We supply toys to a large retail chain and renegotiate our prices with it every year.
For next season we need a ready-to-fly toy hexacopter with a camera, for beginners aged 14 and over.

1. Volume: 50,000 a year.
2. Cost: no more than US$ 19 ex works without the handset, and we will ask for 3% less each year.
3. Flight: 6 minutes on one 3.7 V lithium cell, drawing no more than 20 W in hover. It must still climb at the end of the flight.
4. Camera: a 10 g load, recording 720p to a microSD card. The user sets the view by hand from level to at least 70° down, and it stays there.
5. Size: everything, with blades turning, inside a 460 mm circle. Height at most 125 mm, mass at most 200 g. Keep the camera 40 mm off the ground, for short grass.
6. Knocks: a 1 m/s landing, taken as 17 N upward on either side of the landing gear; a 1 m/s bump, taken as 5 N upward under any rotor; a thumb pushing the shut battery cover open with 20 N.
7. Battery: changed without tools, but only after two separate hand movements. It must plug into our stock USB charging lead, which ends in a two-pin JST RCY socket, 2.5 mm pitch.
8. Radio: pairs with our 2.4 GHz handset, with 50 m range outdoors.
9. Beginners must be able to tell front from rear in the air, by day and at dusk.
10. Repair: propellers and landing gear replaced with a small cross-head screwdriver.
11. Use: indoors or in calm, dry weather, 5 to 35 °C, after storage in damp, warm warehouses.

You have the usual toy maker's resources: plastics and rubber moulding, die casting, pressing, turning, wire and tube work, printing, painting, plating, sewing, circuit assembly and packing, with suppliers of motors, cells, gears, fasteners and electronics.

## Design

**What the numbers ask for**

I budget 156 g, which is 1.53 N, or 0.26 N per rotor in hover. My estimate for the pieces as sized is nearer 177 g, so I check climb at that mass too. The structural cases are 17 N on one side of the gear, 5 N under a rotor and 20 N on the battery cover.

**Lift within 460 mm and 20 W**

Six equal rotors on a circle need a radius of one blade diameter plus a gap. With a 5 mm gap, the 460 mm limit allows 150 mm propellers at radius 155. I choose 134 mm at radius 139. The blades sweep 412 mm and the arms are 16 mm shorter.

| Choice | Taken | Alternative | Why it loses |
|---|---|---|---|
| Drive | Small brushed motor, one gear stage | Same motor, direct, propeller about 60 mm | Ideal hover power goes as 1/diameter: 134/60 = 2.2 times, far over 20 W |
| Motor | Brushed, one transistor each | Brushless | Six three-phase controllers work against the US$ 19 |
| Arms | Aluminium tubes | Solid ABS, same 5 mm section | Bends about 15 mm under 5 N, against 1 mm, and has no room for leads |
| Arm roots | Separate clamped frame | Clamped between the body shells | Opening the body would loosen all six arms |
| Camera | On the battery door | Hung from the belly | It would cover the door |
| Landing gear | Two T-shaped legs | Four single legs | Two more slanted sockets to drill |

**Rotor drive**

- **Motor:** 7 x 20 mm, coreless, 0.96 mN m at 1.4 A, 2.8 mN m stalled, 48,000 rpm unloaded.
- **Gears:** 9 to 60 teeth, module 0.3, centres 10.35 mm apart. Output is 0.96 x 6.67 x 0.9 = 5.8 mN m. Speed is 48,000 x (1 - 0.96/2.8) / 6.67 = 4,700 rpm. I estimate hover at 4.0 mN m.
- **Thrust:** 0.42 N each at that point, so 6 x 0.42 = 2.52 N. That is 1.65 times the weight at 156 g and 1.45 times at 177 g. After losses in cell, plug and leads I estimate 1.4 times on a full cell and 1.15 times at the end, at the heavier mass.
- **Bearings:** two bronze bushes per shaft, 17.2 mm between centres. The gear's hub carries the lift on the lower bush; the propeller's hub rests on the upper one.

Three rotors turn each way. All six drives share the same carrier, gears, shaft and covers, which keeps the tool count down.

**Arms and landing gear**

Each arm is a 5 mm square tube, wall 0.4 mm, 100 mm long. The frame grips 17.5 mm of it, ending at radius 39. The 5 N bump gives 5 x 100 = 500 N mm there; over a section modulus of 10.1 mm³ that is about 50 MPa, against about 170 MPa yield.

The legs splay 25°. A 17 N landing puts 17 x sin 25° = 7.2 N across a strut. At the upper screw hole, 65 mm from the skid, that is 467 N mm and about 72 MPa on the net section. With 8.5 N on each foam sleeve, the skid sees 8.5 x 28.5 = 242 N mm at the tee, or 39 MPa, and at most 8.5 x 34.5 = 293 N mm at its drilled middle, about 50 MPa.

The arm plane is 83 mm above the floor and the propellers top out 28 mm above it.

**Camera and battery behind one door**

The cell lies under the frame in a bay 8.95 mm high. Its door slides out toward the nose. A latch turns 90° first, so opening takes two movements. Sprung fingers hold the unlatched door with about 4 N. The camera hangs on the door; its lead has a loop that lets the door slide, and a plug.

The lens turns on two trunnions with squeezed O-rings for friction, through 80°.

**Materials and processes at 50,000 a year**

| Pieces | Material | Process and what it asks |
|---|---|---|
| Body shells, door, latch, pod covers, tees, skid caps | ABS | Moulded, painted; draft, walls about 1 mm |
| Camera case, lens swivel | ABS | Moulded in white, no paint |
| Two frame plates | PC | Moulded clear |
| Motor carriers, pinions | PA6 | Moulded; a slide forms the carrier's tube socket |
| Main gears | Acetal | Moulded, five pin gates |
| Propellers | PP | Moulded in colour, two hands |
| Rotor shafts | Stainless steel 304 | Headed, knurled, drilled, ground |
| Arm tubes, struts, skids | Aluminium 6063-T6 | Sawn, drilled, anodised |
| Dampers | Silicone | Pressed |
| Skid sleeves | Foam | Moulded |
| Flight board, light strips | FR4 | Etched, placed, reflowed |

The slanted leg sockets are drilled in a jig, which saves two angled slides. Screws cut their own threads, so no inserts are needed.

**Bought parts**

Motors, bushes, cell (650 mAh, 25 C), RCY and camera connectors, switch, nose lamps, recorder board, lens module, card, O-rings and 62 tapping screws.

**Power and leads**

Hover draws 5.3 A and full throttle 8.8 A; the cell gives 0.65 x 25 = 16 A. Two motor leads run inside each tube. A shunt lets the controller hold the current under 10 A and stop the motors when a rotor is blocked. A resettable fuse guards lights and camera. The board floats on four silicone balls to keep vibration from its gyro. A quarter-wave aerial, 31 mm, rises under the canopy.

Front propellers are blue and the others white. Lights under the slanted arms are white in front and green behind.

**Assembly and service**

1. Build six arms: bushes, shaft and gear, tube, lower pod cover, motor, upper pod cover, propeller.
2. Lay them in the lower frame and screw the upper frame down.
3. Screw this airframe into the lower shell, already fitted with switch, camera socket and nose lamps.
4. Fit the board on its dampers and solder all leads from above.
5. Add legs, cell, camera with door, latch and upper shell, then plug in the camera.

One cross screw releases a propeller. One screw releases a leg, once the door is slid out, because the camera stands in the screwdriver's way.

**Check against the brief**

| Need | Verdict |
|---|---|
| 50,000 a year | Met: moulding, heading and cut tube suit this number |
| US$ 19, less 3% yearly | Not costed; served by brushed motors, shared drives, drilled sockets, unpainted camera and propellers. Parts, tools and labour must be priced before release, with the yearly cut |
| 6 minutes | To be tested: 0.65 / 5.3 = 0.123 h, 7.4 minutes in hover, but only if the whole charge can be used; 4.4 at constant full throttle. 6 minutes of hover take 0.53 Ah, 82% of the charge; the cell's discharge curve must show that much before 3.7 V, where the lights call for a landing, or the cell must grow |
| 3.7 V, 20 W hover | To be tested: 5.3 x 3.7 = 19.6 W by estimate, with little margin |
| Climb at the end | To be tested; estimate 1.15 times the weight |
| 10 g camera, 720p, microSD | Recording met; camera to be weighed |
| View 70° down | Met, 80°; holding to be tested |
| 460 mm circle | Met, 412 mm |
| 125 mm high | Met, 111 mm |
| 200 g | Met by estimate, 177 g; to be weighed |
| Camera 40 mm up | Met, 51 mm with the lens down |
| Landing, 17 N | Strut and skid hold; sockets, tees and frame to be tested |
| Bump, 5 N | Tube holds; frame, carrier, pod and the shell round the tube to be tested |
| Door, 20 N | To be tested |
| Two movements, no tools | Met |
| RCY charging lead | Met: the cell's leads end in a two-pin RCY plug, 2.5 mm pitch |
| Flight current through the cell's connector | Missed: 5.3 A in hover and 8.8 A at full throttle, against 3 A |
| Handset, 50 m | Pairing open until you give us the handset's radio protocol; range to be tested |
| Front from rear | Met by colours and lights; dusk view to be tested |
| Screwdriver repair | Met; for a leg, the door and camera come out first, by hand |
| 5 to 35 °C, damp storage | To be tested; nylon seats have interference for it |

The weakest spot is the RCY connector. It lies loose in the vented bay and is sold for 3 A, yet carries 5.3 A in hover and 8.8 A at full throttle; it could overheat beside the lithium cell, with a risk of burns or fire. Before release the cell must get a separate flight connector rated for at least 10 A, the controller's limit, with its warmth measured at full throttle, and keep the RCY plug for charging alone, capped in flight. Still to be worked out are the flight connector's type, the way of the leads, and room for both connectors ahead of the cell with the door shut: only 5 mm of height is left under the RCY connector, and the cell's leads cross it. The model doesn't have the flight connector or the cap yet; in it the RCY connector still carries the flight current. The drives have no seals, so the toy stays a dry-weather one.

design.py (build123d, millimetres) builds the pieces and their assembly, and ends with product, the parts list, where each made piece names the folder of its shop programs. Its other words: bodies: what moves as one, the first standing still; joins: how the copies of a body hold; joints: a tree, each at 0 in the pose drawn; after: joints that move first; holds_by: the pair that keeps a setting, or hand, or load; stops: copies that meet at the end of a range; couples: gears, screws, belts and cables; followers: pushed along until they touch; cables: drawn only; order: each copy with the way it comes from, and how far; show: about six seconds of the product at work; comes_out: pulls right out; limbs: a latch, tab or flap that bends as part of its piece; yearly: how many are made in a year; spec: the ratings, loads, sizes and flows of such a product; drives: what moves each axis; tools: tool points with their payload; balances: it walks, flies, swims or balances; tolerances: datums, sizes and fits that matter, by piece. Part 1 of 3:

FILE: design.py
"""The nose points to -y; heights count from the plane of the arms."""
import functools
import math
from bisect import bisect
from itertools import accumulate

from build123d import *


# ---- Layout
ARM_HEIGHT = 83  # plane of the arms above the floor
ROTOR_RADIUS = 139
ARMS = (0, 60, 120, 180, 240, 300)
CLOCKWISE = (60, 180, 300)
FRONT_ARMS, REAR_ARMS = (240, 300), (60, 120)
BLADE_ANGLE = {0: 88, 60: 151, 120: 32, 180: 90, 240: 149, 300: 28}
DRAFT = 1.5
PIN_DRAFT = 0.6  # on core pins and in seats

# ---- Fits, on the diameter or across the flats
SLIP = 0.15  # play of a tube, boss or bought part in its moulded seat
RUN = 0.25  # play of what turns or slides in a moulding
PRESS = 0.1  # bushes and motors in their nylon carriers
CRUSH = 0.08  # on crush ribs and lands
CONTACT = 0.04  # plugs and card against their sprung contacts
LEAD_IN = 0.3  # at the mouths of sockets and channels

# ---- Tapping screws 1.4 and their bosses
PILOT_D, CLEAR_D, WELL_D = 1.1, 1.5, 3.1
BOSS_D, WELL_BOSS_D = 3.2, 5
SPIGOT = 0.5  # each upper boss is centred this deep in the lower one
SCREW_SEAT = 1.7  # heads of the cover screws below the parting
PILOT_TOP = 4

# ---- Body shells: left half, mirrored about x = 0
WALL, LOWER_WALL = 0.9, 1.1  # the thinnest that mould well
NOSE_Y, NOSE_HALF, NOTCH_HALF, NOTCH_Y = -57, 12, 5, -53.5
TAIL_Y, TAIL_HALF = 55, 12.5
FLANK = [(22, -41), (28, -21), (29.3, 8), (27, 35.5)]  # two arcs from the nose to the tail's corner
DECK = [  # facets through three points, or across the body through two (y, z)
    [(29, 0, 8.1), (29, 20, 8.3), (22, 0, 10.7)],
    [(28, -21, 8.1), (22, -22, 10.5), (22, -41, 7.3)],
    [(22, -41, 7.3), (12, -57, 5.8), (4.5, -49, 8.6)],
    [(27, 35.5, 7.8), (12.5, 55, 8), (21.7, 30, 10.8)],
    [(-57, 5.8), (-49, 8.6)],
    [(55, 8), (51.5, 10.8)],
    [(0, 10.8), (10, 10.8)],
]
CANOPY = [
    [(22, -22, 10.5), (21.7, 28.5, 11), (16.8, -12, 17.4)],  # skirt
    [(22, -22, 10.5), (10.8, -34, 16), (14, -39, 9.3)],
    [(14, -39, 9.3), (4.5, -49, 8.6), (10.8, -34, 16)],
    [(17.8, 26.3, 16.1), (21.7, 28.5, 11), (8, 50, 11)],
    [(13.5, 24.5, 19), (5.1, 41, 19.4), (17.8, 26.3, 16.1)],  # window band
    [(2.8, -2, 27), (13.5, 24.5, 19), (16.8, -12, 17.4)],  # roof
    [(2.8, 12, 26.7), (13.5, 24.5, 19), (5.1, 41, 19.4)],
    [(-49, 8.6), (-42, 13.4)],  # spine
    [(-2, 27), (12, 26.7)],
    [(12, 26.7), (41, 19.4)],
    [(41, 19.4), (45.5, 16)],
    [(45.5, 16), (50, 11)],
]
BROW = [(-50, 8.8), (-20, 22.6), (6, 28)]  # arc of the spine's front, (y, z)
SPINE_HALF, BROW_FALL = 2.9, 0.35
STUDS = [(20.5, -37.5), (-20.5, -37.5), (25, 20.5), (-25, 20.5), (0, -20), (0, 38.5)]
BELLY_STUDS, DOOR_STUD = [(0, -36.5), (14.5, 43), (-14.5, 43)], (0, -1.5)
STUD_D, STUD_HIGH = 2, 0.35
LAMP_SLIT = [(10, -51.5), (16, -44), (19, -43.3)]
SLIT_WIDTH = 1.05
# Arm sockets, rows of (radius, half width, half width of the flat, height of the side, height)
SIDE_ROOT = [(21, 21.5, 13, 4.8, 8.9), (29, 14.5, 8.6, 4, 7.4), (35, 9.8, 5.8, 3.4, 6.3), (41.5, 7, 3.8, 3, 5.3)]
FRONT_ROOT = [(33, 11.3, 6.8, 4.5, 8.2), (61.5, 7, 3.8, 3, 5.3)]
REAR_ROOT = [(34, 10.2, 6.2, 4.5, 8), (54.5, 7, 3.8, 3, 5.3)]
ROOTS = {0: SIDE_ROOT, 60: REAR_ROOT, 120: REAR_ROOT, 180: SIDE_ROOT, 240: FRONT_ROOT, 300: FRONT_ROOT}
TIP_LENGTH = 16.5
TIPS = {1: [(6.1, 3.3, 2.6, 4.7), (4, 2.5, 2.7, 4)], -1: [(6.1, 3.6, 2.7, 5), (4, 3, 3.4, 5)]}  # above and below
LOWER_DEPTH = 0.97  # the roots' lower halves against their upper ones
GUSSET, GUSSET_HIGH, GUSSET_DEEP = [(24.5, -55.5), (24, -42), (12, -42), (12, -50.5)], 5, 4.4
SHELL_SCREWS = [(0, -50)] + [(s * x, y) for x, y in ((18.6, -49), (25.6, -10), (25.1, 21.5), (11, 50)) for s in (1, -1)]
SIDE_DEEP, FLOOR_Z, FLOOR_CHAMFER = 5.3, -7.4, 2
BELLY_Z, BELLY_SLOPE, BELLY_BLEND = -13.7, 39, 1.8
BELLY_HALF, BELLY_FRONT = 23.3, -43.8
BELLY_TAIL = [(BELLY_HALF, 30.5), (11.8, 38.5), (9.5, 47.7)]
CHIN_Z = -10.6  # the belly in front of the door, whose tongues pass under it
SHELL_VENTS = {0: [(38.4, 5.5)], 60: [(41, 6.5), (49.5, 5.5)], 300: [(48, 6.5), (56, 5.5)]}  # radius, length
VENT_WIDTH = 2.6

# ---- Battery door, latch, switch
DOOR_HALF, DOOR_FRONT, DOOR_REAR, DOOR_GAP = 14.2, -27.5, 28.8, 0.2
DOOR_TRAVEL = 44  # until the tongues leave their rails
TONGUE_IN, TONGUE_OUT, TONGUE_THICK = 13, 16.5, 1.3
FINGER_IN, FINGER_ROOT, FINGER_TIP, PIP_Y = 14.5, -14, 1, -24.5  # each tongue starts as a sprung finger, whose pip clicks into the rail
PIP_HIGH, PIP_FLAT, PIP_HOLD, PIP_RAMP = 0.7, 0.4, 50, 30  # the two hold the unlatched door with 4 N; door and camera weigh 0.11 N
DOOR_RAMP, RAIL_RAMP, BAY_RAMP = (1.5, 0.4), (1.3, 0.55), (3, 1.2)  # length and rise of the lead-ins along the door's way
HOOK_HALF = 6.5  # the door's rear edge keeps its thickness round the latch's pin
RAIL_NOTCH = (16.2, -7, -3.4)  # to x, from y, to y
DOOR_VENT_X, DOOR_VENT_YS, DOOR_VENT = 6.6, (-18, -7, 4, 15), (7, 1.7)
DOOR_POSTS = [(s * 12.55, y) for y in (-16.5, 14.5) for s in (1, -1)]
GRIP_D, GRIP_Y, GRIP_DEEP = 4.6, -29, 1.2
DOOR_RIDGE = (5, 1.4, 1.2)  # between the foremost vents
LATCH_Y, LATCH_THROW, LATCH_PIN_D, LATCH_TURN = 31.6, 5.2, 1.8, 90
RING_BORE, RING_CORD, RING_GAP = 3, 1, 0.8  # O-rings, squeezed by a fifth, keep the lens as set
LATCH_CORD, LATCH_GAP = 1.5, 1.1  # a thicker one brakes the latch with 20 N mm, which is 3 N at its tip
LATCH_POST_D, LATCH_POST_TOP, LATCH_WASHER = 3.1, -8.7, (5.5, 0.35)
LATCH_BOSS_D, LATCH_BOSS_TOP = 5.6, LATCH_POST_TOP - LATCH_GAP
LATCH_SIZE, LATCH_RIDGE = (4.4, 8.6, 1), (1.5, 7, 1.8)
LATCH_RECESS, RECESS_DEEP = (2.7, 29.8, 11.5, 10), 0.1  # x, y, width, length
SWITCH_Y = 39
SWITCH_SIZE, SWITCH_LEVER, SWITCH_TRAVEL = (8.6, 4.4, 4.5), (2, 1.5, 2), 2
VIDEO_AT = (-16.6, 21)
VIDEO_SOCKET, VIDEO_PLUG, VIDEO_PITCH = (3.2, 5.8, 4), (2, 4.2, 5.5), 1.25  # three-pin 1.25 mm connector
LAMP_AT = (11.5, -44.5, 1)  # back of the nose lamp's flange
LAMP_D, LAMP_FLANGE, LAMP_LENGTH, LAMP_LEGS = 3, (3.8, 1), 5.2, 4

# ---- Legs
LEG_SPLAY, SKID_X, SKID_Z, LEG_REACH = 25, 55, -74.5, 61.7  # reach: from the skid to the socket's mouth
LEG_TUBE_D, SKID_LENGTH = 5, 94
STRUT_WALL, SKID_WALL = 0.6, 0.4
LEG_SOCKET_D, LEG_SOCKET_TAPER, LEG_SCREW_FACE = 8, 4, 5.4
LEG_SCREW_TURN = 15  # the top screws are turned about their struts, so that a driver passes the other leg
LEG_BORE_D, LEG_BORE_SINK = 5, 6  # snug on the strut; the screw cuts its thread in the socket's boss and in the strut's wall
LEG_PIN_XS, LEG_PIN_D, LEG_PIN_Z = (24.9, 28), 2.7, -13.3
LEG_WINDOW = (27.3, 33.2, 8.6)  # from x, to x, width
BRACE_TO, BRACE_THICK, BRACE_RELIEF, CROSS_RIBS = 38, 2.2, 0.4, [(19.2, 22.5), (26, 27.4)]
TEE_D, TEE_LENGTH, BRANCH_D, BRANCH_TOP, BRANCH_SCREW = 7.8, 12, 7.5, 15.5, 11
TEE_LANDS = (4, 1.2)  # number and width of the lands that crush on each tube
STRUT_LENGTH, STRUT_HOLE = 68, 7  # holes from each end
STRUT_FOOT = BRANCH_SCREW - STRUT_HOLE  # the strut stands on the floors of tee and socket
LEG_SOCKET_DEEP = STRUT_FOOT + STRUT_LENGTH - LEG_REACH
CAP_D, CAP_GRIP = 7.1, 5
SLEEVE_D, SLEEVE_LENGTH, SLEEVE_EDGE = 17, 15, 3

# ---- Arms and the clear frame that holds them
TUBE, TUBE_WALL, TUBE_START, TUBE_LENGTH, TUBE_HOLE = 5, 0.4, 21.5, 100, 2.5
FRAME_WALL, FRAME_RIB, FRAME_RADIUS, FRAME_REACH = 1.15, 1.3, 24.5, 39
FRAME_FACE = TUBE / 2 + FRAME_WALL
CHANNEL_HALF, CHANNEL_TOP, FRAME_HUB = (TUBE + SLIP) / 2, TUBE / 2 - 0.05, (11, 6)  # the walls cross in the middle as three beams
CHANNEL_RIBS, CHANNEL_RIB = (23.5, 37.5), 0.7  # radii and width of the crush ribs that hold an arm until it is clamped
CLAMP_AT, FRAME_BOSS_D = (34, 4.4), 3.4  # radius and offset of the two screws beside each tube
PEG, TUBE_STOP, STOP_GAP = (1.4, 0.8), {1: 0.7, -1: 1.6}, 0.1  # pegs lock the tube; the stops above and below keep the leads off its edge
FRAME_EARS = [(sx * 19.5, sy * 4.8) for sx in (1, -1) for sy in (1, -1)]  # screws through both plates into the roots of the legs' sockets
WIRE_WINDOW, FLOOR_WINDOW = (13.5, 20.2, 4.6), (9, 15.5)  # from radius, to radius, width
CELL, CELL_Y = (25, 43, 8), 4.7  # pouch cell 802540; the bay leaves it a tenth to swell
BAY_PLAY, BAY_WALL, BAY_CORNER = 0.5, 1.35, (6, 8)
POWER_Y, POWER_X = -23, -6.5  # mouth of the JST RCY socket, which lies loose in front of the cell
POWER_SOCKET, POWER_PLUG, POWER_GRIP, POWER_PITCH = (18.5, 6.6, 3.8), (14, 5, 2.6), 5.5, 2.5
RELIEF_Y, RELIEF_BAR, RELIEF_SLOT = -30, 4, 1.15  # a bar between the front arms pinches the socket's leads
BOARD, BOARD_CORNER, BOARD_TAB, BOARD_Z = (38, 42, 0.8), 3, (15, 4), 7.5
DAMPERS = [(sx * 16.5, sy * 17.5) for sx in (1, -1) for sy in (1, -1)]
DAMPER_NECK, DAMPER_BALL, DAMPER_BUTTON, DAMPER_TAIL = 2.5, 5, (3.2, 1.4), (1.4, 3.5)  # the tails pull the buttons through their holes
STRIP, STRIP_HIDDEN = (36, 5, 0.8), 4
STRIP_LEDS, STRIP_PAD = (11.5, 20.3, 29.1), (1.6, 1.1)

# ---- Pods: the rotor shaft is the origin, +x points outward
POD_WALL = 0.9  # the thinnest that moulds well
POD_RADIUS, POD_DEEP, NECK_X = 16, 10.5, -28.5
POD_NECK = [  # x, half width, height, depth, fullness above, fullness below
    (-29, 4.6, 4.5, 4.6, 5, 5), (-26, 5.5, 4.8, 5.8, 4.6, 4.2), (-23, 6.8, 5.3, 6.9, 3.9, 3.5),
    (-20, 8.2, 6.3, 7.8, 3.2, 3.1), (-17, 9.7, 8.2, 8.6, 2.6, 2.8), (-14, 11.2, 10.7, 9.2, 2.3, 2.6),
    (-11, 12.6, 12.9, 9.7, 2.2, 2.5), (-8, 13.9, 14.5, 10.1, 2.1, 2.4), (-5, 15.1, 15.4, 10.3, 2, 2.3),
    (-2, 15.8, 15.9, 10.5, 2, 2.3),
]
FLASH = [(-27, 4.9, 3), (-21, 8.5, 2.6), (-12, 13, 1.6), (-4.5, 14.9, 0.6)]  # rib along the neck: x, y, half height
PLATEAU_Z, CHEEK_Z, KEEL_Z, DRUM_Z = 12, -5.3, -6, -13.6
KEEL_NOSE, KEEL_ROUND = (-23.6, 0), 2.35  # a raised plate that joins the three screws
NECK_STUD, DRUM_STUDS, RAIL_DIMPLE = (-20.5, 0), [(-15, 0), (10, 0)], (1, 0.4)
STEP, COLLAR_D, MOTOR_CAP, HUB_HOLE = (15, 13.2), 11.2, (10.6, 15.8), 6.6  # diameter, top
GUARD_RADIUS, GUARD_ANGLES, GUARD_D, GUARD_TOP, GUARD_HOLE = 14, (-37, 0, 37), 3.2, 11, (1.4, 2.6)
RAIL_RADIUS, RAIL_ANGLE, RAIL_TOP, RAIL_POST = 10.6, 48, 13, (2.4, 13.6)
TOP_VENT_AT, TOP_VENT, ARC_VENT = (-1, 8.9), (6.5, 1.5), (8.7, 20, 26)  # arc: radius, angle, span
CAP_VENT = (2.9, 50)  # radius, span
DRUM_D, LOBE_D, LOBE_X, LOBE_BLEND = 24, 10.8, -12.3, 4
DRUM_SLOTS = [(-13, 1.5, 3.9), (-9.2, 2.4, 5.8), (-5.2, 2.5, 8.3), (-1.2, 2.8, 9.5), (2.8, 3, 9.5), (6.8, 2.5, 7.6)]  # x, from y, to y
DRUM_SLOT, DRUM_HOLES, DRUM_EYE = 1.8, (9.5, 2.6, 1.4), 2.6
POD_SCREWS = [(0.5, 13.55), (0.5, -13.55)]
TUBE_END = TUBE_START + TUBE_LENGTH - ROTOR_RADIUS
NECK_SCREW, NECK_SEAT = (TUBE_END - TUBE_HOLE, 0), -4.5

# ---- Rotor drive
MODULE, PINION_TEETH, WHEEL_TEETH, PRESSURE_ANGLE = 0.3, 9, 60, 20
SHIFT, PINION_TIP, WHEEL_TIP, TIP_CLEARANCE = 0.5, 1.77, 9.15, 0.12  # contact ratio 1.3, and over 1 with the centres 0.1 too far apart
PINION_THINNING, WHEEL_THINNING = 0.02, 0.06  # together the backlash
MOTOR_X = -MODULE * (PINION_TEETH + WHEEL_TEETH) / 2
MOTOR_D, MOTOR_LENGTH, MOTOR_SHAFT, MOTOR_STUB, MOTOR_NOSE, MOTOR_Z = 7, 20, 1, 5, 2.5, -7
PINION_WIDTH, PINION_BORE, PINION_LAND, MOTOR_GRIP, MOTOR_RIB = 3.4, 1.1, 0.4, 2.8, 0.6
WHEEL_Z, WHEEL_WIDTH, WHEEL_WEB, WHEEL_RIM, WHEEL_HUB, WHEEL_WINDOWS = -11.3, 2, 0.9, 15, 4.8, (5, 5, 3.4)
BUSH_BORE, BUSH_D, BUSH_LENGTH, END_PLAY = 2.5, 5, 2, 0.3
SOCKET_FACE, SOCKET_RIB = TUBE / 2 + 1, (1.5, 0.5)  # crush ribs: off the middle, width
LEAD_Y, LEAD_SLOT, LEAD_WELL = 1.4, (1.2, 3.8), 4.6  # two slots in the socket's floor lead the motor's wires past the screw
CARRIER_WALL, CARRIER_BOTTOM, TOWER_TOP, TOWER_BORE, SLEEVE_TOP = 0.9, -7.9, 10.7, 4.2, 4
BUSH_PROUD, CARRIER_MOUTH, NECK_BOSS_TOP, PINION_HOLE = 0.3, -24.3, 4.55, 4.4
SHAFT_D, SHAFT_LENGTH, SHAFT_HEAD = 2.46, 35, (3.6, 0.7)
KNURL_D, KNURL_LENGTH, WHEEL_BORE = 2.57, 2.2, 2.47  # the knurl ends inside the gear's hub, whose face takes the lift
KNURL_LIMITS, GEAR_BORE_LIMITS = (-0.02, 0.02), (-0.045, 0.02)  # under and over the size as drawn
BUSH_SEAT_LIMITS, MOTOR_SEAT_LIMITS = (-0.04, 0.04), (-0.085, 0)  # the seats stay tight when the nylon is damp and warm
SHAFT_REST = (4.6, 0.25)  # a ring on the drum's floor, and its gap: it keeps the cross hole in line while a propeller is changed
SHAFT_TOP = WHEEL_Z - SHAFT_HEAD[1] + SHAFT_LENGTH

# ---- Propeller: blades along x; as drawn it turns anticlockwise
PROP_D, PROP_TOP = 134, 28
LEAD_ROOT, LEAD_TIP, TRAIL_ROOT, TRAIL_TIP, WAIST_X, ROOT_X, TIP_ROUND = 6.5, 5.3, 12, 5.9, 5, 12.5, 3.2
CREST, CAMBER, BLEND = 3, 0.032, 5  # the blade falls by CAMBER times the square of the way from its crest
BLADE_ROOT_THICK, BLADE_TIP_THICK = 1, 0.75
HUB_D, HUB_EYE = 5, (3.8, 1.4, 1.1)
HUB_BOTTOM = TOWER_TOP + BUSH_PROUD
CROSS_Z, CROSS_CLEAR, CROSS_PILOT, CROSS_SEAT, CROSS_BOSS = 19, 1.3, 1, 2.7, (2.8, 3.9)

# ---- Camera
CASE_WALL = 1.05
CASE_HALF, CASE_FRONT, CASE_REAR, CASE_CHAMFER, CASE_CHIN, CASE_BEVEL = 11, -29.5, 22, 1.5, 4, 1.5
CASE_TOP, LENS_Z, CASE_BOTTOM, EAR_D, EAR_THICK = -18.2, -24.7, -31.2, 4.8, 1.1
CASE_SCREWS = [(0, -13), (0, 2)]
CASE_PANELS = [(0, -13, 11, 9), (0, 13, 9, 13)]  # x, y, width, length
SWIVEL_Y, SWIVEL_HALF, SWIVEL_RADIUS, SWIVEL_FACE, SWIVEL_TILT = -24.5, 6.5, 5, 4.5, 80
SWIVEL_LIP, SWIVEL_WALL_LEAN = (3.8, 4.97), 13.5  # its stops: a lip ahead of and above the axis, and the wall behind
BEZEL, TRUNNION = (7.6, 1.4), (3.1, 2.3)
LENS_D, LENS_LENGTH, SENSOR = 5.5, 2.6, (7, 4.5)  # M5.5 lens on its sensor block
RECORDER, RECORDER_Y = (18.5, 37.2, 0.8), 2
CARD, CARD_SOCKET, CARD_Z = (11, 15, 1), (14, 14, 1.8), 0.4  # microSD
RIBBON_ARCH = 3  # slack in the sensor's ribbon for the whole tilt
CASE_LEAD_Y, LEAD_PINCH, LEAD_LOOP = 9, 0.5, (-14, -29)  # the lead lies in a loop beside the case, which lets the door slide

UP = (Align.CENTER, Align.CENTER, Align.MIN)
DOWN = (Align.CENTER, Align.CENTER, Align.MAX)


def tan(degrees):
    return math.tan(math.radians(degrees))


def polar(radius, degrees, across=0):
    c, s = math.cos(math.radians(degrees)), math.sin(math.radians(degrees))
    return radius * c - across * s, radius * s + across * c


def post(at, d, z0, z1, draft=DRAFT):
    """A boss or core pin, d across at z0, that narrows toward z1; a negative draft widens it."""
    plane = Plane((*at, z0), z_dir=(0, 0, z1 - z0))
    if not draft:
        return Solid.make_cylinder(d / 2, abs(z1 - z0), plane)
    return Solid.make_cone(d / 2, d / 2 - abs(z1 - z0) * tan(draft), abs(z1 - z0), plane)


def pad(outline, z0, z1, draft=DRAFT, inset=0):
    """An outline, set in by inset, drawn from z0 to z1 with draft."""
    with BuildSketch() as base:
        add(outline)
        if inset:
            offset(amount=-inset, kind=Kind.INTERSECTION)
    with BuildPart() as body:
        extrude(base.sketch, amount=abs(z1 - z0), taper=draft)
        if z1 < z0:
            mirror(about=Plane.XY, mode=Mode.REPLACE)
    return body.part.moved(Pos(0, 0, z0))


def rectangle(x0, x1, y0, y1):
    with BuildSketch() as outline:
        with Locations(((x0 + x1) / 2, (y0 + y1) / 2)):
            Rectangle(abs(x1 - x0), abs(y1 - y0))
    return outline.sketch


def block(x0, x1, y0, y1, z0, z1):
    return Solid.make_box(abs(x1 - x0), abs(y1 - y0), abs(z1 - z0), Plane((min(x0, x1), min(y0, y1), min(z0, z1))))


def polygon(points):
    if sum(a[0] * b[1] - a[1] * b[0] for a, b in zip(points, points[1:] + points[:1])) < 0:
        points = points[::-1]
    with BuildSketch() as outline:
        with BuildLine():
            Polyline(*points, close=True)
        make_face()
    return outline.sketch


def side_prism(points, x0, x1):
    """An outline of (y, z), drawn across the body from x0 to x1."""
    with BuildPart() as prism:
        with BuildSketch(Plane.YZ.offset(x0)):
            add(polygon(points))
        extrude(amount=x1 - x0)
    return prism.part


def ramp(x0, x1, y, z, run, rise):
    """What a lead-in takes off the edge that runs across the body at (y, z)."""
    return side_prism([(y, z), (y + run, z), (y, z + rise)], x0, x1)


# ---------------------------------------------------------------- body shells
def facet_planes(facets):
    for points in facets:
        if len(points) == 2:
            corners = [[Vector(0, *points[0]), Vector(0, *points[1]), Vector(1, *points[0])]]
        else:
            corners = [[Vector(s * x, y, z) for x, y, z in points] for s in (1, -1)]
        for a, b, c in corners:
            normal = (b - a).cross(c - a)
            yield Plane(a, z_dir=normal if normal.Z > 0 else -normal)


def faceted(facets, inset):
    """A block over the body, cut down to the facets."""
    with BuildPart() as roof:
        with Locations((0, 0, -2)):
            Box(80, 140, 40, align=UP)
        for plane in facet_planes(facets):
            split(bisect_by=plane.offset(-inset), keep=Keep.BOTTOM)
    return roof.part


def above_brow(fall, inset):
    """What lies above the canopy's curved front: its arc, drawn across the body with a fall to one side."""
    with BuildPart() as waste:
        with BuildSketch(Plane.YZ.shift_origin((0, 0, abs(fall) * SPINE_HALF - 1.1 * inset * math.hypot(1, fall)))):
            with BuildLine():
                ThreePointArc(*BROW)
                Polyline(BROW[2], (BROW[2][0], 60), (BROW[0][0], 60), BROW[0])
            make_face()
        extrude(amount=35, dir=Vector(1, 0, -fall).normalized(), both=True)
    return waste.part


@functools.cache
def body_plan():
    with BuildSketch() as plan:
        with BuildLine():
            Polyline((0, NOTCH_Y), (NOTCH_HALF - 0.5, NOTCH_Y), (NOTCH_HALF, NOSE_Y), (NOSE_HALF, NOSE_Y))
            ThreePointArc((NOSE_HALF, NOSE_Y), *FLANK[:2])
            ThreePointArc(*FLANK[1:])
            Polyline(FLANK[3], (TAIL_HALF, TAIL_Y), (0, TAIL_Y))
            mirror(about=Plane.YZ)
        make_face()
    return plan.sketch


def socket_step(rows, side, inset, depth=1):
    """One step of an arm socket along +x, above (side 1) or below (side -1) the parting."""
    with BuildPart() as step:
        for k, (radius, half, flat, low, high) in enumerate(rows):
            before, after = rows[max(k - 1, 0)], rows[min(k + 1, len(rows) - 1)]
            half -= inset * math.hypot(1, (after[1] - before[1]) / (after[0] - before[0]))
            flat, low, high = flat - 0.45 * inset, low * depth - 0.4 * inset, high * depth - 1.02 * inset
            base = -1 if inset else 0
            corners = [(half - base * tan(DRAFT), base), (half - low * tan(DRAFT), low), (flat, high)]
            corners += [(-y, z) for y, z in corners[::-1]]
            lean = Plane((radius - inset, 0, 0), x_dir=(0, side, 0), z_dir=(1, 0, side * tan(DRAFT)))
            with BuildSketch(lean):
                add(polygon(corners))
        loft()
    return step.part


def socket_end(angle):
    return ROOTS[angle][-1][0] + TIP_LENGTH


def arm_sockets(side, inset):
    for angle, root in ROOTS.items():
        tip = [(root[-1][0] - 1.5, *TIPS[side][0]), (socket_end(angle), *TIPS[side][1])]
        yield socket_step(root, side, inset, 1 if side > 0 else LOWER_DEPTH).rotate(Axis.Z, angle)
        yield socket_step(tip, side, inset).rotate(Axis.Z, angle)
    for s in (1, -1):
        high = (GUSSET_HIGH if side > 0 else GUSSET_DEEP) - inset
        yield pad(polygon([(s * x, y) for x, y in GUSSET]), -side * bool(inset), side * high, 8, inset - bool(inset) * tan(8))


def tube_notches(side):
    """Where the tubes, and under four of them the light strips, leave the sockets."""
    for angle in ARMS:
        half = (TUBE + SLIP) / 2
        deep = half + (STRIP[2] if side < 0 and angle in FRONT_ARMS + REAR_ARMS else 0)
        yield pad(rectangle(socket_end(angle) - 1.6, socket_end(angle) + 1, -half - 0.08, half + 0.08), -side, side * deep, 1).rotate(Axis.Z, angle)


@functools.cache
def hull_top(inset=0):
    """The body above the parting; with an inset, the room in it."""
    with BuildPart() as top:
        add(faceted(CANOPY, inset))
        for fall in (0, BROW_FALL, -BROW_FALL):
            add(above_brow(fall, inset), mode=Mode.SUBTRACT)
        add(faceted(DECK, inset))
        add(pad(body_plan(), -bool(inset), 30, inset=inset - bool(inset) * tan(DRAFT)), mode=Mode.INTERSECT)
        add(list(arm_sockets(1, inset)))
    return top.part


@functools.cache
def belly_plan():
    with BuildSketch() as plan:
        with BuildLine():
            ThreePointArc((-BELLY_HALF, BELLY_FRONT + BELLY_HALF), (0, BELLY_FRONT), (BELLY_HALF, BELLY_FRONT + BELLY_HALF))
            Polyline((BELLY_HALF, BELLY_FRONT + BELLY_HALF), *BELLY_TAIL, *[(-x, y) for x, y in BELLY_TAIL[::-1]], (-BELLY_HALF, BELLY_FRONT + BELLY_HALF))
        make_face()
        for (x, y), radius in zip(BELLY_TAIL, (9, 3, 7)):
            fillet([v for v in plan.vertices() if abs(abs(v.X) - x) + abs(v.Y - y) < 0.01], radius)
    return plan.sketch


def belly(inset):
    """The bulge round the battery, with its shallower chin in front of the door."""
    slope = inset / math.cos(math.radians(BELLY_SLOPE))
    with BuildPart() as bulge:
        add(pad(belly_plan(), FLOOR_Z + 1.5, BELLY_Z + inset, BELLY_SLOPE, slope - 1.5 * tan(BELLY_SLOPE)))
        if not inset:
            fillet(bulge.faces().sort_by(Axis.Z)[0].edges(), BELLY_BLEND)
        add(block(-40, 40, -60, DOOR_FRONT + inset, CHIN_Z + inset, -20), mode=Mode.SUBTRACT)
        if not inset:
            fillet([e for e in bulge.edges() if abs(e.center().Z - CHIN_Z) < 0.01 and e.center().Y < DOOR_FRONT - 1], BELLY_BLEND)
    return bulge.part


@functools.cache
def hull_bottom(inset=0):
    """The body below the parting; with an inset, the room in it."""
    with BuildPart() as bottom:
        add(belly(inset))
        knee = -SIDE_DEEP + 0.4 * inset
        add(pad(body_plan(), bool(inset), knee, inset=inset - bool(inset) * tan(DRAFT)))
        add(pad(body_plan(), knee, FLOOR_Z + inset, math.degrees(math.atan2(FLOOR_CHAMFER, -SIDE_DEEP - FLOOR_Z)), inset - knee * tan(DRAFT)))
        add(list(arm_sockets(-1, inset)))
    return bottom.part


def slit_outline(points, width):
    with BuildSketch() as slit:
        for a, b in zip(points, points[1:]):
            SlotCenterPoint(((a[0] + b[0]) / 2, (a[1] + b[1]) / 2), b, width)
    return slit.sketch


def stud(body, at, side):
    """A small dome on top of a body (side 1) or under it (side -1)."""
    spot, normal = max(body.find_intersection_points(Axis((*at, 40 * side), (0, 0, -side))), key=lambda hit: side * hit[0].Z)
    radius = (STUD_D**2 / 4 + STUD_HIGH**2) / (2 * STUD_HIGH)
    return Solid.make_sphere(radius, Plane(spot - normal * (radius - STUD_HIGH), z_dir=normal), angle1=35)


def make_upper_shell():
    with BuildPart() as shell:
        add(hull_top())
        add([stud(hull_top(), at, 1) for at in STUDS])
        with BuildPart(mode=Mode.SUBTRACT):
            add(hull_top(WALL))
            add([post(at, BOSS_D, -SPIGOT, 14, -1) for at in SHELL_SCREWS], mode=Mode.SUBTRACT)
        add([post(at, BOSS_D, -SPIGOT, 1, -1) for at in SHELL_SCREWS])
        pilots = [post(at, PILOT_D + 0.05, -SPIGOT, PILOT_TOP, PIN_DRAFT) for at in SHELL_SCREWS]
        slits = [pad(slit_outline([(s * x, y) for x, y in LAMP_SLIT], SLIT_WIDTH), GUSSET_HIGH + 0.7, 14, 0) for s in (1, -1)]
        add([*pilots, *slits, *tube_notches(1)], mode=Mode.SUBTRACT)
    return shell.part


def leg_place(turn=0):
    """The middle of a skid; z runs up the strut, -x is where the screws come from."""
    return Rot(0, 0, turn) * Pos(SKID_X, 0, SKID_Z) * Rot(0, -LEG_SPLAY, 0)


LEG_SCREW = STRUT_FOOT + STRUT_LENGTH - STRUT_HOLE


def leg_socket():
    lean = math.degrees(math.atan(tan(LEG_SPLAY) * math.sin(math.radians(LEG_SCREW_TURN))))  # keeps the rib's sides along the mould's pull
    with BuildPart() as socket:
        add(post((0, 0), LEG_SOCKET_D, LEG_REACH, LEG_REACH + 17, -LEG_SOCKET_TAPER))
        with BuildSketch(Plane.YZ.offset(-LEG_SCREW_FACE)):  # screw boss, run up to the belly as a rib
            y, z = polar(6, 90 + lean)
            SlotCenterPoint((y, LEG_SCREW + z), (0, LEG_SCREW), BOSS_D)
        extrude(amount=3, taper=-2)
    return socket.part.rotate(Axis.Z, LEG_SCREW_TURN)


def leg_bore():
    # The bore stands at a slant to the mould's pull, so it is drilled and ends in the drill's point
    floor = LEG_REACH + LEG_SOCKET_DEEP
    with BuildPart() as bore:
        with Locations(Location((0, 0, LEG_REACH), (180, 0, 0))):
            CounterSinkHole(LEG_BORE_D / 2, LEG_BORE_SINK / 2, LEG_SOCKET_DEEP, 90, mode=Mode.ADD)
        with Locations((0, 0, floor)):
            Cone(LEG_BORE_D / 2, 0, LEG_BORE_D / 2 * tan(31), align=UP)
    return bore.part


def leg_core_pins():
    """From above and from below, they keep the socket's walls thin before it is drilled."""
    return post((LEG_PIN_XS[0], 0), LEG_PIN_D, 0.1 - FRAME_FACE, LEG_PIN_Z + 0.3, PIN_DRAFT), post((LEG_PIN_XS[1], 0), LEG_PIN_D, -20, LEG_PIN_Z - 0.3, 1)


def side_pin(d, z, x0, x1):
    return Solid.make_cylinder(d / 2, abs(x1 - x0), Plane((min(x0, x1), 0, z), z_dir=(1, 0, 0)))


def leg_window():
    """The opening over a slanted leg socket, through which the mould's core reaches it."""
    x0, x1, width = LEG_WINDOW
    with BuildSketch() as window:
        with BuildLine():
            Polyline((x1 - width / 2, width / 2), (x0, width / 2), (x0, -width / 2), (x1 - width / 2, -width / 2))
            CenterArc((x1 - width / 2, 0), width / 2, -90, 180)
        make_face()
    return pad(window.sketch, -FRAME_FACE, -24, PIN_DRAFT)


def leg_cheeks():
    """They fill the corner between a socket's upper side and the shell as far as the window, so that no slit is left beside it."""
    top, slope = FLOOR_Z + LOWER_WALL, math.cos(math.radians(LEG_SPLAY))
    half = LEG_SOCKET_D / 2 + ((top - SKID_Z) / slope - LEG_REACH) * tan(LEG_SOCKET_TAPER) + 0.1
    with BuildPart() as cheeks:
        add(pad(rectangle(CROSS_RIBS[0][0], LEG_WINDOW[1], -half, half), top, -17, LEG_SOCKET_TAPER / slope))
        split(bisect_by=Plane(leg_place() * Plane.YZ.location))
        split(bisect_by=Plane.YZ.offset(LEG_WINDOW[0] + 0.15), keep=Keep.BOTTOM)
        add(leg_window(), mode=Mode.SUBTRACT)
    return cheeks.part


def leg_braces():
    """A box of ribs round the root of each leg's socket. The frame lies on it and is screwed to it, and so takes up a landing."""
    near = LEG_WINDOW[2] / 2 - 0.1
    ribs = [rectangle(*span, -near - 1, near + 1) for span in CROSS_RIBS]
    ribs += [rectangle(FRAME_EARS[0][0], BRACE_TO, s * near, s * (near + BRACE_THICK)) for s in (1, -1)]
    with BuildPart() as brace:
        add([pad(rib, -FRAME_FACE, BELLY_Z, -PIN_DRAFT) for rib in ribs])
        add([post(at, FRAME_BOSS_D + 0.4, -FRAME_FACE, BELLY_Z, -PIN_DRAFT) for at in FRAME_EARS[:2]])
        split(bisect_by=Plane((LEG_WINDOW[0] + 1, 0, -FRAME_FACE), z_dir=(BRACE_RELIEF, 0, BRACE_TO - LEG_WINDOW[0])), keep=Keep.BOTTOM)
    return [brace.part.rotate(Axis.Z, turn) for turn in (0, 180)]


def latch_track():
    """The quarter-round slot of the latch's pin, half in the door and half in the shell."""
    with BuildSketch() as track:
        with BuildLine():
            arc = CenterArc((0, LATCH_Y), LATCH_THROW, -90, LATCH_TURN)
        SlotArc(arc, LATCH_PIN_D + RUN)
    return track.sketch


def latch_recess():
    x, y, width, length = LATCH_RECESS
    with BuildSketch() as recess:
        with Locations((x, y)):
            RectangleRounded(width, length, 1.5)
    return pad(recess.sketch, BELLY_Z - 1, BELLY_Z + RECESS_DEEP, 0)


INNER_FLOOR = BELLY_Z + LOWER_WALL


def pocket_walls():
    """What holds the switch and the camera's socket."""
    (length, width, _), (x, y), top, wall = SWITCH_SIZE, VIDEO_AT, INNER_FLOOR + 2.8, LOWER_WALL + SLIP
    yield block(-length / 2 - wall, length / 2 + wall, SWITCH_Y - width / 2 - wall, SWITCH_Y + width / 2 + wall, BELLY_Z, top)
    yield block(x + VIDEO_SOCKET[0] / 2, x - 5, y - VIDEO_SOCKET[1] / 2 - wall, y + VIDEO_SOCKET[1] / 2 + wall, BELLY_Z, top)


def pockets():
    """Seats of the switch and the camera's socket, with the holes for their lever and plug."""
    switch, video = Pos(0, SWITCH_Y, INNER_FLOOR), Pos(*VIDEO_AT, INNER_FLOOR)
    with BuildPart() as cuts:
        with Locations(switch):
            Box(SWITCH_SIZE[0] + SLIP, SWITCH_SIZE[1] + SLIP, SWITCH_SIZE[2], align=UP)
            Box(SWITCH_LEVER[0] + SWITCH_TRAVEL + 1, SWITCH_LEVER[1] + 1, 2, align=DOWN)
        with Locations(video):
            Box(VIDEO_SOCKET[0] + SLIP, VIDEO_SOCKET[1] + SLIP, VIDEO_SOCKET[2], align=UP)
            Box(VIDEO_PLUG[0] + 0.4, VIDEO_PLUG[1] + 0.4, 2, align=DOWN)
    return cuts.part


def door_pip(play=0):
    """Outline of a finger's pip, steep in front and with a long lead-in behind; with play, of its dimple."""
    front, back, tip = PIP_Y - PIP_FLAT / 2 - play, PIP_Y + PIP_FLAT / 2 + play, INNER_FLOOR - PIP_HIGH
    return [(back + PIP_HIGH / tan(PIP_RAMP), INNER_FLOOR), (back, tip), (front, tip), (front - PIP_HIGH / tan(PIP_HOLD), INNER_FLOOR)]


FINGER_END = door_pip()[-1][0]


def door_opening():
    """Open to the front for the door's tongues; with the ramps, dimples and notches in its rails, and the latch's recess, track and eye."""
    half, out = DOOR_HALF + DOOR_GAP, TONGUE_OUT + DOOR_GAP
    with BuildPart() as opening:
        add(block(-half, half, DOOR_FRONT, DOOR_REAR + DOOR_GAP, BELLY_Z - 1, INNER_FLOOR + 0.1))
        add(block(-out, out, DOOR_FRONT, PIP_Y + 2, INNER_FLOOR, CHIN_Z + 2))
        add([ramp(-out, out, DOOR_FRONT, INNER_FLOOR, RAIL_RAMP[0], -RAIL_RAMP[1]), side_prism(door_pip(0.05), -out, out)])
        add(block(-RAIL_NOTCH[0], *RAIL_NOTCH, BELLY_Z - 1, INNER_FLOOR + 1))
        add([latch_recess(), pad(latch_track(), BELLY_Z - 1, INNER_FLOOR + 0.1, 0)])
        add(post((0, LATCH_Y), LATCH_POST_D + RUN, LATCH_POST_TOP, BELLY_Z, -PIN_DRAFT))
    return opening.part


def screw_well(at, boss=BOSS_D, well=WELL_D):
    """The head's well, the shank's hole, and the seat of the upper boss."""
    with BuildPart() as hole:
        add([post(at, well, -SCREW_SEAT, -9, -PIN_DRAFT), post(at, CLEAR_D, 1, -3, 0), post(at, boss + SLIP, -SPIGOT, 1, -1)])
    return hole.part


def lamp_saddle(s):
    x, y, z = LAMP_AT
    with BuildPart() as saddle:
        add(pad(rectangle(s * x - 2.7, s * x + 2.7, y - 2.6, y - LAMP_FLANGE[1]), FLOOR_Z + LOWER_WALL / 2, z - 0.1, 1))
        with Locations(Location((s * x, y - 2, z), (90, 0, 0))):
            Cylinder((LAMP_D + SLIP) / 2, 4, mode=Mode.SUBTRACT)
    return saddle.part


def lower_shell_as_moulded():
    with BuildSketch(Plane.XY.offset(-3)) as vents:
        for angle, row in SHELL_VENTS.items():
            for radius, length in row:
                with Locations(*[Location(polar(radius, turn), turn) for turn in (angle, 180 - angle)]):
                    Ellipse(VENT_WIDTH / 2, length / 2)
    with BuildPart() as shell:
        add(hull_bottom())
        add([stud(hull_bottom(), at, -1) for at in BELLY_STUDS])
        add([leg_window().rotate(Axis.Z, turn) for turn in (0, 180)], mode=Mode.SUBTRACT)
        with BuildPart(mode=Mode.SUBTRACT):
            add(hull_bottom(LOWER_WALL))
            bosses = [post(at, WELL_BOSS_D, 0, -8, -1) for at in SHELL_SCREWS]
            add([*bosses, *pocket_walls(), *leg_braces(), post((0, LATCH_Y), LATCH_BOSS_D, LATCH_BOSS_TOP, BELLY_Z, -1)], mode=Mode.SUBTRACT)
        with BuildPart():
            add([part for turn in (0, 180) for part in (leg_socket().moved(leg_place(turn)), leg_cheeks().rotate(Axis.Z, turn))])
            split(bisect_by=Plane.XY.offset(FLOOR_Z + LOWER_WALL), keep=Keep.BOTTOM)
            add(belly(LOWER_WALL / 2), mode=Mode.SUBTRACT)
            add([lamp_saddle(s) for s in (1, -1)])
        legs = [pin.rotate(Axis.Z, turn) for turn in (0, 180) for pin in leg_core_pins()]
        pilots = [post(at, PILOT_D + 0.05, -FRAME_FACE, -FRAME_FACE - 5.5, PIN_DRAFT) for at in FRAME_EARS]
        add([*legs, *pilots, *map(screw_well, SHELL_SCREWS), *tube_notches(-1), door_opening(), pockets()], mode=Mode.SUBTRACT)
        extrude(vents.sketch, amount=-6, mode=Mode.SUBTRACT)
    return shell.part


def make_lower_shell():
    with BuildPart() as shell:
        add(lower_shell_as_moulded())
        cuts = leg_bore(), side_pin(PILOT_D, LEG_SCREW, -7, 0).rotate(Axis.Z, LEG_SCREW_TURN)
        add([cut.moved(leg_place(turn)) for turn in (0, 180) for cut in cuts], mode=Mode.SUBTRACT)
    return shell.part


TONGUE_END, TONGUE_TOP = DOOR_FRONT + DOOR_TRAVEL, INNER_FLOOR + TONGUE_THICK


def door_tongue():
    """The left tongue with its finger; its end is pointed three ways, to find the rail."""
    run, rise = DOOR_RAMP
    plan = [(TONGUE_IN, FINGER_ROOT), (TONGUE_OUT, FINGER_ROOT), (TONGUE_OUT, TONGUE_END - run), (TONGUE_OUT - 2 * rise, TONGUE_END), (TONGUE_IN, TONGUE_END)]
    finger = [*door_pip(), (FINGER_END, INNER_FLOOR + FINGER_TIP), (FINGER_ROOT, TONGUE_TOP), (FINGER_ROOT, INNER_FLOOR)]
    with BuildPart() as tongue:
        add([pad(polygon(plan), INNER_FLOOR, TONGUE_TOP, 0), side_prism(finger, FINGER_IN, TONGUE_OUT)])
        add(ramp(TONGUE_IN, TONGUE_OUT, TONGUE_END, TONGUE_TOP, -run, -rise), mode=Mode.SUBTRACT)
        add(ramp(DOOR_HALF, TONGUE_OUT, TONGUE_END, INNER_FLOOR, -run, rise), mode=Mode.SUBTRACT)
    return tongue.part


def make_battery_door():
    with BuildPart() as door:
        with BuildSketch(Plane.XY.offset(BELLY_Z)):
            add(rectangle(-DOOR_HALF, DOOR_HALF, DOOR_FRONT + DOOR_GAP / 2, DOOR_REAR + DOOR_GAP))
            fillet([v for v in vertices() if v.Y > 0], 1)
            with Locations((0, GRIP_Y)):
                Circle(GRIP_D / 2)
            with Locations(*[(s * DOOR_VENT_X, y) for y in DOOR_VENT_YS for s in (1, -1)]):
                Ellipse(DOOR_VENT[0] / 2, DOOR_VENT[1] / 2, mode=Mode.SUBTRACT)
            add(latch_track(), mode=Mode.SUBTRACT)
        extrude(amount=LOWER_WALL)
        add(latch_recess(), mode=Mode.SUBTRACT)
        add([post((0, GRIP_Y), GRIP_D - 0.6, BELLY_Z, BELLY_Z - GRIP_DEEP)])  # thumb grip
        add(post((0, GRIP_Y), 1.6, BELLY_Z - GRIP_DEEP, BELLY_Z, 0), mode=Mode.SUBTRACT)
        add(stud(door.part, DOOR_STUD, -1))
        with BuildSketch(Plane.XY.offset(BELLY_Z)):
            with Locations((0, DOOR_VENT_YS[0])):
                SlotOverall(*DOOR_RIDGE[:2])
        extrude(amount=-DOOR_RIDGE[2])
        add([door_tongue(), door_tongue().mirror(Plane.YZ)])
        add([ramp(s * HOOK_HALF, s * DOOR_HALF, DOOR_REAR + DOOR_GAP, INNER_FLOOR, -DOOR_RAMP[0], -DOOR_RAMP[1]) for s in (1, -1)], mode=Mode.SUBTRACT)
        add([post(at, BOSS_D, BELLY_Z, CASE_TOP, 1) for at in DOOR_POSTS])
        add([post(at, PILOT_D + 0.05, CASE_TOP, BELLY_Z, PIN_DRAFT) for at in DOOR_POSTS], mode=Mode.SUBTRACT)
    return door.part


def make_latch():
    face = BELLY_Z + RECESS_DEEP
    width, length, thick = LATCH_SIZE
    with BuildPart() as latch:
        with BuildSketch(Plane.XY.offset(face)):
            with Locations((0, (width - length) / 2)):
                SlotOverall(length, width, rotation=90)
        extrude(amount=-thick)
        with BuildSketch(Plane.XY.offset(face - thick)):
            with Locations((0, (width - length) / 2)):
                SlotOverall(LATCH_RIDGE[1], LATCH_RIDGE[0], rotation=90)
        extrude(amount=-LATCH_RIDGE[2])
        fillet(latch.faces().sort_by(Axis.Z)[0].edges(), 0.4)
        add(post((0, 0), LATCH_POST_D, LATCH_POST_TOP, face, -PIN_DRAFT))  # the screw seats on it, and its washer squeezes the O-ring
        add(post((0, -LATCH_THROW), LATCH_PIN_D, face, INNER_FLOOR, 0))
        add(post((0, 0), PILOT_D + 0.05, LATCH_POST_TOP, face - 0.1, PIN_DRAFT), mode=Mode.SUBTRACT)
    return latch.part


# ---------------------------------------------------------------- frame and arms
FRAME_SCREWS = [polar(CLAMP_AT[0], angle, s * CLAMP_AT[1]) for angle in ARMS for s in (1, -1)]
CHANNEL_OUT = CHANNEL_HALF + FRAME_RIB


def frame_plate(side, extra, windows):
    """A six-armed plate above (side 1) or below (side -1) the tubes, with a stop and a peg for each."""
    face = side * TUBE / 2
    with BuildPart() as plate:
        with BuildSketch(Plane.XY.offset(face)) as outline:
            RegularPolygon(FRAME_RADIUS, 6)
            with PolarLocations(FRAME_REACH / 2, 6):
                Rectangle(FRAME_REACH, 2 * CHANNEL_OUT)
            with Locations(*FRAME_SCREWS):
                Circle(FRAME_BOSS_D / 2 + 0.2)
            fillet([v for v in outline.vertices() if math.hypot(v.X, v.Y) < FRAME_REACH and min(abs(polar(v.X, -a, v.Y)[1]) for a in ARMS) < CHANNEL_OUT + 0.01], 3)
            add(extra)
            add(windows, mode=Mode.SUBTRACT)
        extrude(amount=side * FRAME_WALL)
        with BuildSketch(Plane.XY.offset(face)):
            with PolarLocations(TUBE_START - STOP_GAP - FRAME_RIB / 2, 6):
                Rectangle(FRAME_RIB, 2 * CHANNEL_HALF - side * 0.5)
        extrude(amount=-side * TUBE_STOP[side])
        for at in [polar(TUBE_START + TUBE_HOLE, angle) for angle in ARMS]:
            land = face - side * TUBE_WALL
            add([post(at, PEG[0], face, land, 0), post(at, PEG[0], land, face - side * PEG[1], 35)])
    return plate.part

def frame_channels():
    """The walls beside the tubes, with their crush ribs and lead-ins, and the screws' bosses."""
    floor = -TUBE / 2
    walls = [pad(rectangle(-FRAME_REACH, FRAME_REACH, s * CHANNEL_HALF, s * CHANNEL_OUT), floor, CHANNEL_TOP, PIN_DRAFT) for s in (1, -1)]
    ribs = [pad(rectangle(r - CHANNEL_RIB / 2, r + CHANNEL_RIB / 2, s * (TUBE - CRUSH) / 2, s * (CHANNEL_HALF + 0.3)), floor, CHANNEL_TOP, PIN_DRAFT) for r in CHANNEL_RIBS for s in (1, -1)]
    mouth = pad(rectangle(TUBE_START - 1, FRAME_REACH + 1, -CHANNEL_HALF - LEAD_IN, CHANNEL_HALF + LEAD_IN), CHANNEL_TOP, CHANNEL_TOP - 1.3, 20)
    with BuildPart() as channels:
        add([wall.rotate(Axis.Z, angle) for angle in ARMS[:3] for wall in walls])
        add([rib.rotate(Axis.Z, angle) for angle in ARMS for rib in ribs])
        add([post(at, FRAME_BOSS_D, CHANNEL_TOP, floor, -PIN_DRAFT) for at in FRAME_SCREWS + FRAME_EARS])
        add(post((0, 0), FRAME_HUB[0], CHANNEL_TOP, floor, -PIN_DRAFT))
        add([post((0, 0), FRAME_HUB[1], floor, CHANNEL_TOP, -PIN_DRAFT), *[mouth.rotate(Axis.Z, angle) for angle in ARMS]], mode=Mode.SUBTRACT)
    return channels.part


BAY_HALF, BAY_FRONT, BAY_REAR = CELL[0] / 2 + BAY_PLAY, CELL_Y - CELL[1] / 2 - BAY_PLAY, CELL_Y + CELL[1] / 2 + BAY_PLAY


def bay_corner(y, inward, bottom):
    """A left corner of the battery bay, with rounded ends. It also keeps the door down, which a ramp leads under it."""
    across, along = BAY_HALF - BAY_CORNER[0], y + inward * BAY_CORNER[1]
    out, back = BAY_HALF + BAY_WALL, y - inward * BAY_WALL
    with BuildSketch() as plan:
        add(polygon([(across, y), (BAY_HALF, y), (BAY_HALF, along), (out, along), (out, back), (across, back)]))
        fillet(plan.vertices(), BAY_PLAY)
    with BuildPart() as corner:
        add(pad(plan.sketch, -FRAME_FACE, bottom, PIN_DRAFT))
        add(ramp(0, out, min(along, back), bottom, *BAY_RAMP), mode=Mode.SUBTRACT)
    return corner.part


def make_lower_frame():
    with BuildSketch() as extra:
        for s in (1, -1):
            add(rectangle(s * (BAY_HALF - BAY_CORNER[0] - 0.3), s * (BAY_HALF + BAY_WALL + 0.3), BAY_REAR - BAY_CORNER[1], BAY_REAR + BAY_WALL + 0.3))
        add(rectangle(RELIEF_Y * tan(30), -RELIEF_Y * tan(30), RELIEF_Y - 1, RELIEF_Y - 1 + RELIEF_BAR))
    with BuildSketch() as window:
        near, far = FLOOR_WINDOW
        add(polygon([(near, 0), (far, (near - far) * tan(30)), (far, (far - near) * tan(30))]))
        fillet(window.vertices(), 1)
    with BuildSketch() as windows:
        with PolarLocations(0, 6, 30):
            add(window.sketch)
        for x, _ in CELL_PADS:
            SlotCenterPoint((x, RELIEF_Y - 1), (x, RELIEF_Y), RELIEF_SLOT)
    corners = [bay_corner(BAY_FRONT, 1, TONGUE_TOP + DOOR_GAP), bay_corner(BAY_REAR, -1, INNER_FLOOR + DOOR_GAP)]
    with BuildPart() as frame:
        add([frame_plate(-1, extra.sketch, windows.sketch), frame_channels()])
        add([*corners, *[corner.mirror(Plane.YZ) for corner in corners]])
        add([post(at, PILOT_D + 0.05, CHANNEL_TOP, -TUBE / 2, PIN_DRAFT) for at in FRAME_SCREWS], mode=Mode.SUBTRACT)
        add([post(at, CLEAR_D, -FRAME_FACE, CHANNEL_TOP, -PIN_DRAFT) for at in FRAME_EARS], mode=Mode.SUBTRACT)
    return frame.part


def make_upper_frame():
    with BuildSketch() as extra:
        with Locations(*DAMPERS):
            Circle(DAMPER_BALL / 2 + 0.3)
    with BuildSketch() as windows:
        Circle(FRAME_HUB[1] / 2)
        with PolarLocations((WIRE_WINDOW[0] + WIRE_WINDOW[1]) / 2, 6):
            RectangleRounded(WIRE_WINDOW[1] - WIRE_WINDOW[0], WIRE_WINDOW[2], 1)
        with Locations(*FRAME_SCREWS, *FRAME_EARS):
            Circle(CLEAR_D / 2)
        with Locations(*DAMPERS):
            Circle(DAMPER_NECK / 2)
    with BuildPart() as frame:
        add(frame_plate(1, extra.sketch, windows.sketch))
        add([post(at, DAMPER_NECK + 2 * LEAD_IN, FRAME_FACE, FRAME_FACE - 2 * LEAD_IN, 45) for at in DAMPERS], mode=Mode.SUBTRACT)
    return frame.part


def make_arm_tube():
    with BuildPart() as tube:
        with BuildSketch(Plane.YZ):
            RectangleRounded(TUBE, TUBE, TUBE_WALL)
            Rectangle(TUBE - 2 * TUBE_WALL, TUBE - 2 * TUBE_WALL, mode=Mode.SUBTRACT)
        extrude(amount=TUBE_LENGTH)
        with Locations((TUBE_HOLE, 0), (TUBE_LENGTH - TUBE_HOLE, 0)):
            Hole(CLEAR_D / 2)
    return tube.part


def make_damper():
    ball, neck = (BOARD_Z - FRAME_FACE) / 2, DAMPER_NECK / 2
    (wide, high), (tail, long) = DAMPER_BUTTON, DAMPER_TAIL
    seat = DAMPER_BALL / 2 - 0.6

    def button(plate):
        back = ball + plate
        return [(seat, ball), (neck, ball), (neck, back), (wide / 2, back), (wide / 2, back + 0.3), (tail / 2, back + high), (tail / 2 - 0.1, back + high + long), (0, back + high + long)]

    with BuildPart() as damper:
        with BuildSketch(Plane.XZ):
            with BuildLine():
                ThreePointArc((seat, -ball), (DAMPER_BALL / 2, 0), (seat, ball))
                Polyline(*button(BOARD[2]), *[(r, -z) for r, z in button(FRAME_WALL)[::-1]])
            make_face()
        revolve(axis=Axis.Z)
    return damper.part


def make_flight_board():
    with BuildPart() as board:
        with BuildSketch() as outline:
            RectangleRounded(*BOARD[:2], BOARD_CORNER)
            with Locations((0, -BOARD[1] / 2)):  # a tab for the cell's leads
                Rectangle(BOARD_TAB[0], 2 * BOARD_TAB[1])
            fillet([v for v in outline.vertices() if abs(v.X) < BOARD_TAB[0] / 2 + 0.1], 1.5)
            with Locations(*DAMPERS):
                Circle(DAMPER_NECK / 2, mode=Mode.SUBTRACT)
        extrude(amount=BOARD[2])
    return board.part


def make_light_strip():
    with BuildPart() as strip:
        Box(*STRIP, align=(Align.MIN, Align.CENTER, Align.MIN))
    return strip.part


# ---------------------------------------------------------------- pods
def pod_section(x, half, high, power, base):
    """An arch across x from its feet at z = base up, or down, to z = high; power 2 is an ellipse, 5 nearly square."""
    rise, lean = high - base, tan(DRAFT) * abs(high - base)
    turns = [k * math.pi / 400 for k in range(401)]
    lift = [abs(math.sin(t)) ** (2 / power) if 0 < k < 400 else 0 for k, t in enumerate(turns)]
    fine = [Vector(x, (half - lean * r) * math.copysign(abs(math.cos(t)) ** (2 / power), math.cos(t)), base + rise * r) for t, r in zip(turns, lift)]
    run = [0, *accumulate((b - a).length for a, b in zip(fine, fine[1:]))]
    spots = [(bisect(run, s := run[-1] * k / 12) - 1, s) for k in range(1, 12)]
    points = [fine[0], *(fine[i] + (fine[i + 1] - fine[i]) * ((s - run[i]) / (run[i + 1] - run[i])) for i, s in spots), fine[-1]]
    ways = [Vector(0, -lean, way * rise).normalized() * (run[-1] / 12) for way in (1, -1)]
    return Wire([Edge.make_spline(points, ways, parameters=list(range(13)), scale=False), Edge.make_line(fine[-1], fine[0])])


@functools.cache
def pod_bowl(side, inset):
    """Half of a pod, a ball that runs out into its neck, cut flat; with an inset, the room in it."""
    column = 2 if side > 0 else 3
    rows = []
    for k, row in enumerate(POD_NECK):
        a, b = POD_NECK[max(k - 1, 0)], POD_NECK[min(k + 1, len(POD_NECK) - 1)]
        half, high = (row[i] - inset * math.hypot(1, (b[i] - a[i]) / (b[0] - a[0])) for i in (1, column))
        rows.append((row[0], half, high, row[column + 2]))
    for turn in range(4, 85, 10):
        half, x = polar(POD_RADIUS - inset, turn)
        rows.append((x, half, polar((POD_RADIUS if side > 0 else POD_DEEP) - inset, turn)[0], rows[-1][3]))
    with BuildPart() as bowl:
        add(Solid.make_loft([pod_section(x, half, side * high, power, -side * 0.4 * bool(inset)) for x, half, high, power in rows]))
        flat = (PLATEAU_Z if side > 0 else CHEEK_Z) - side * inset
        add(pad(rectangle(NECK_X + inset - tan(DRAFT), 20, -20, 20), -side, flat), mode=Mode.INTERSECT)
    return bowl.part


def neck_flash(side, hand):
    with BuildPart() as flash:
        for x, y, high in FLASH:
            with BuildSketch(Plane.YZ.offset(x)):
                add(polygon([(hand * a, side * b) for a, b in ((y, 0), (y - 0.15 * high, 0.7 * high), (y - 2.2, high + 0.9), (y - 2.2, 0))]))
        loft(ruled=True)
    return flash.part


def pod_crown(inset=0):
    """The step and the collar round the propeller's hub, and the cap over the motor, which runs straight into the collar."""
    half, top = MOTOR_CAP[0] / 2 - inset, MOTOR_CAP[1] - inset
    with BuildSketch() as cap:
        with BuildLine():
            CenterArc((MOTOR_X, 0), half, 90, 180)
            Polyline((MOTOR_X, half), (-2, half - 0.6), (-2, 0.6 - half), (MOTOR_X, -half))
        make_face()
    yield pad(cap.sketch, top, 7, -DRAFT)
    yield post((0, 0), COLLAR_D - 2 * inset, top, 7, -DRAFT)
    yield post((0, 0), STEP[0] - 2 * inset, STEP[1] - inset, 7, -DRAFT)


def neck_notch(side):
    half = (TUBE + SLIP) / 2
    return block(NECK_X - 1, NECK_X + 2, -half, half, -side, side * half)


def arc_slot(centre, radius, middle, span, width):
    with BuildSketch() as slot:
        with BuildLine():
            arc = CenterArc(centre, radius, middle - span / 2, span)
        SlotArc(arc, width)
    return slot.sketch
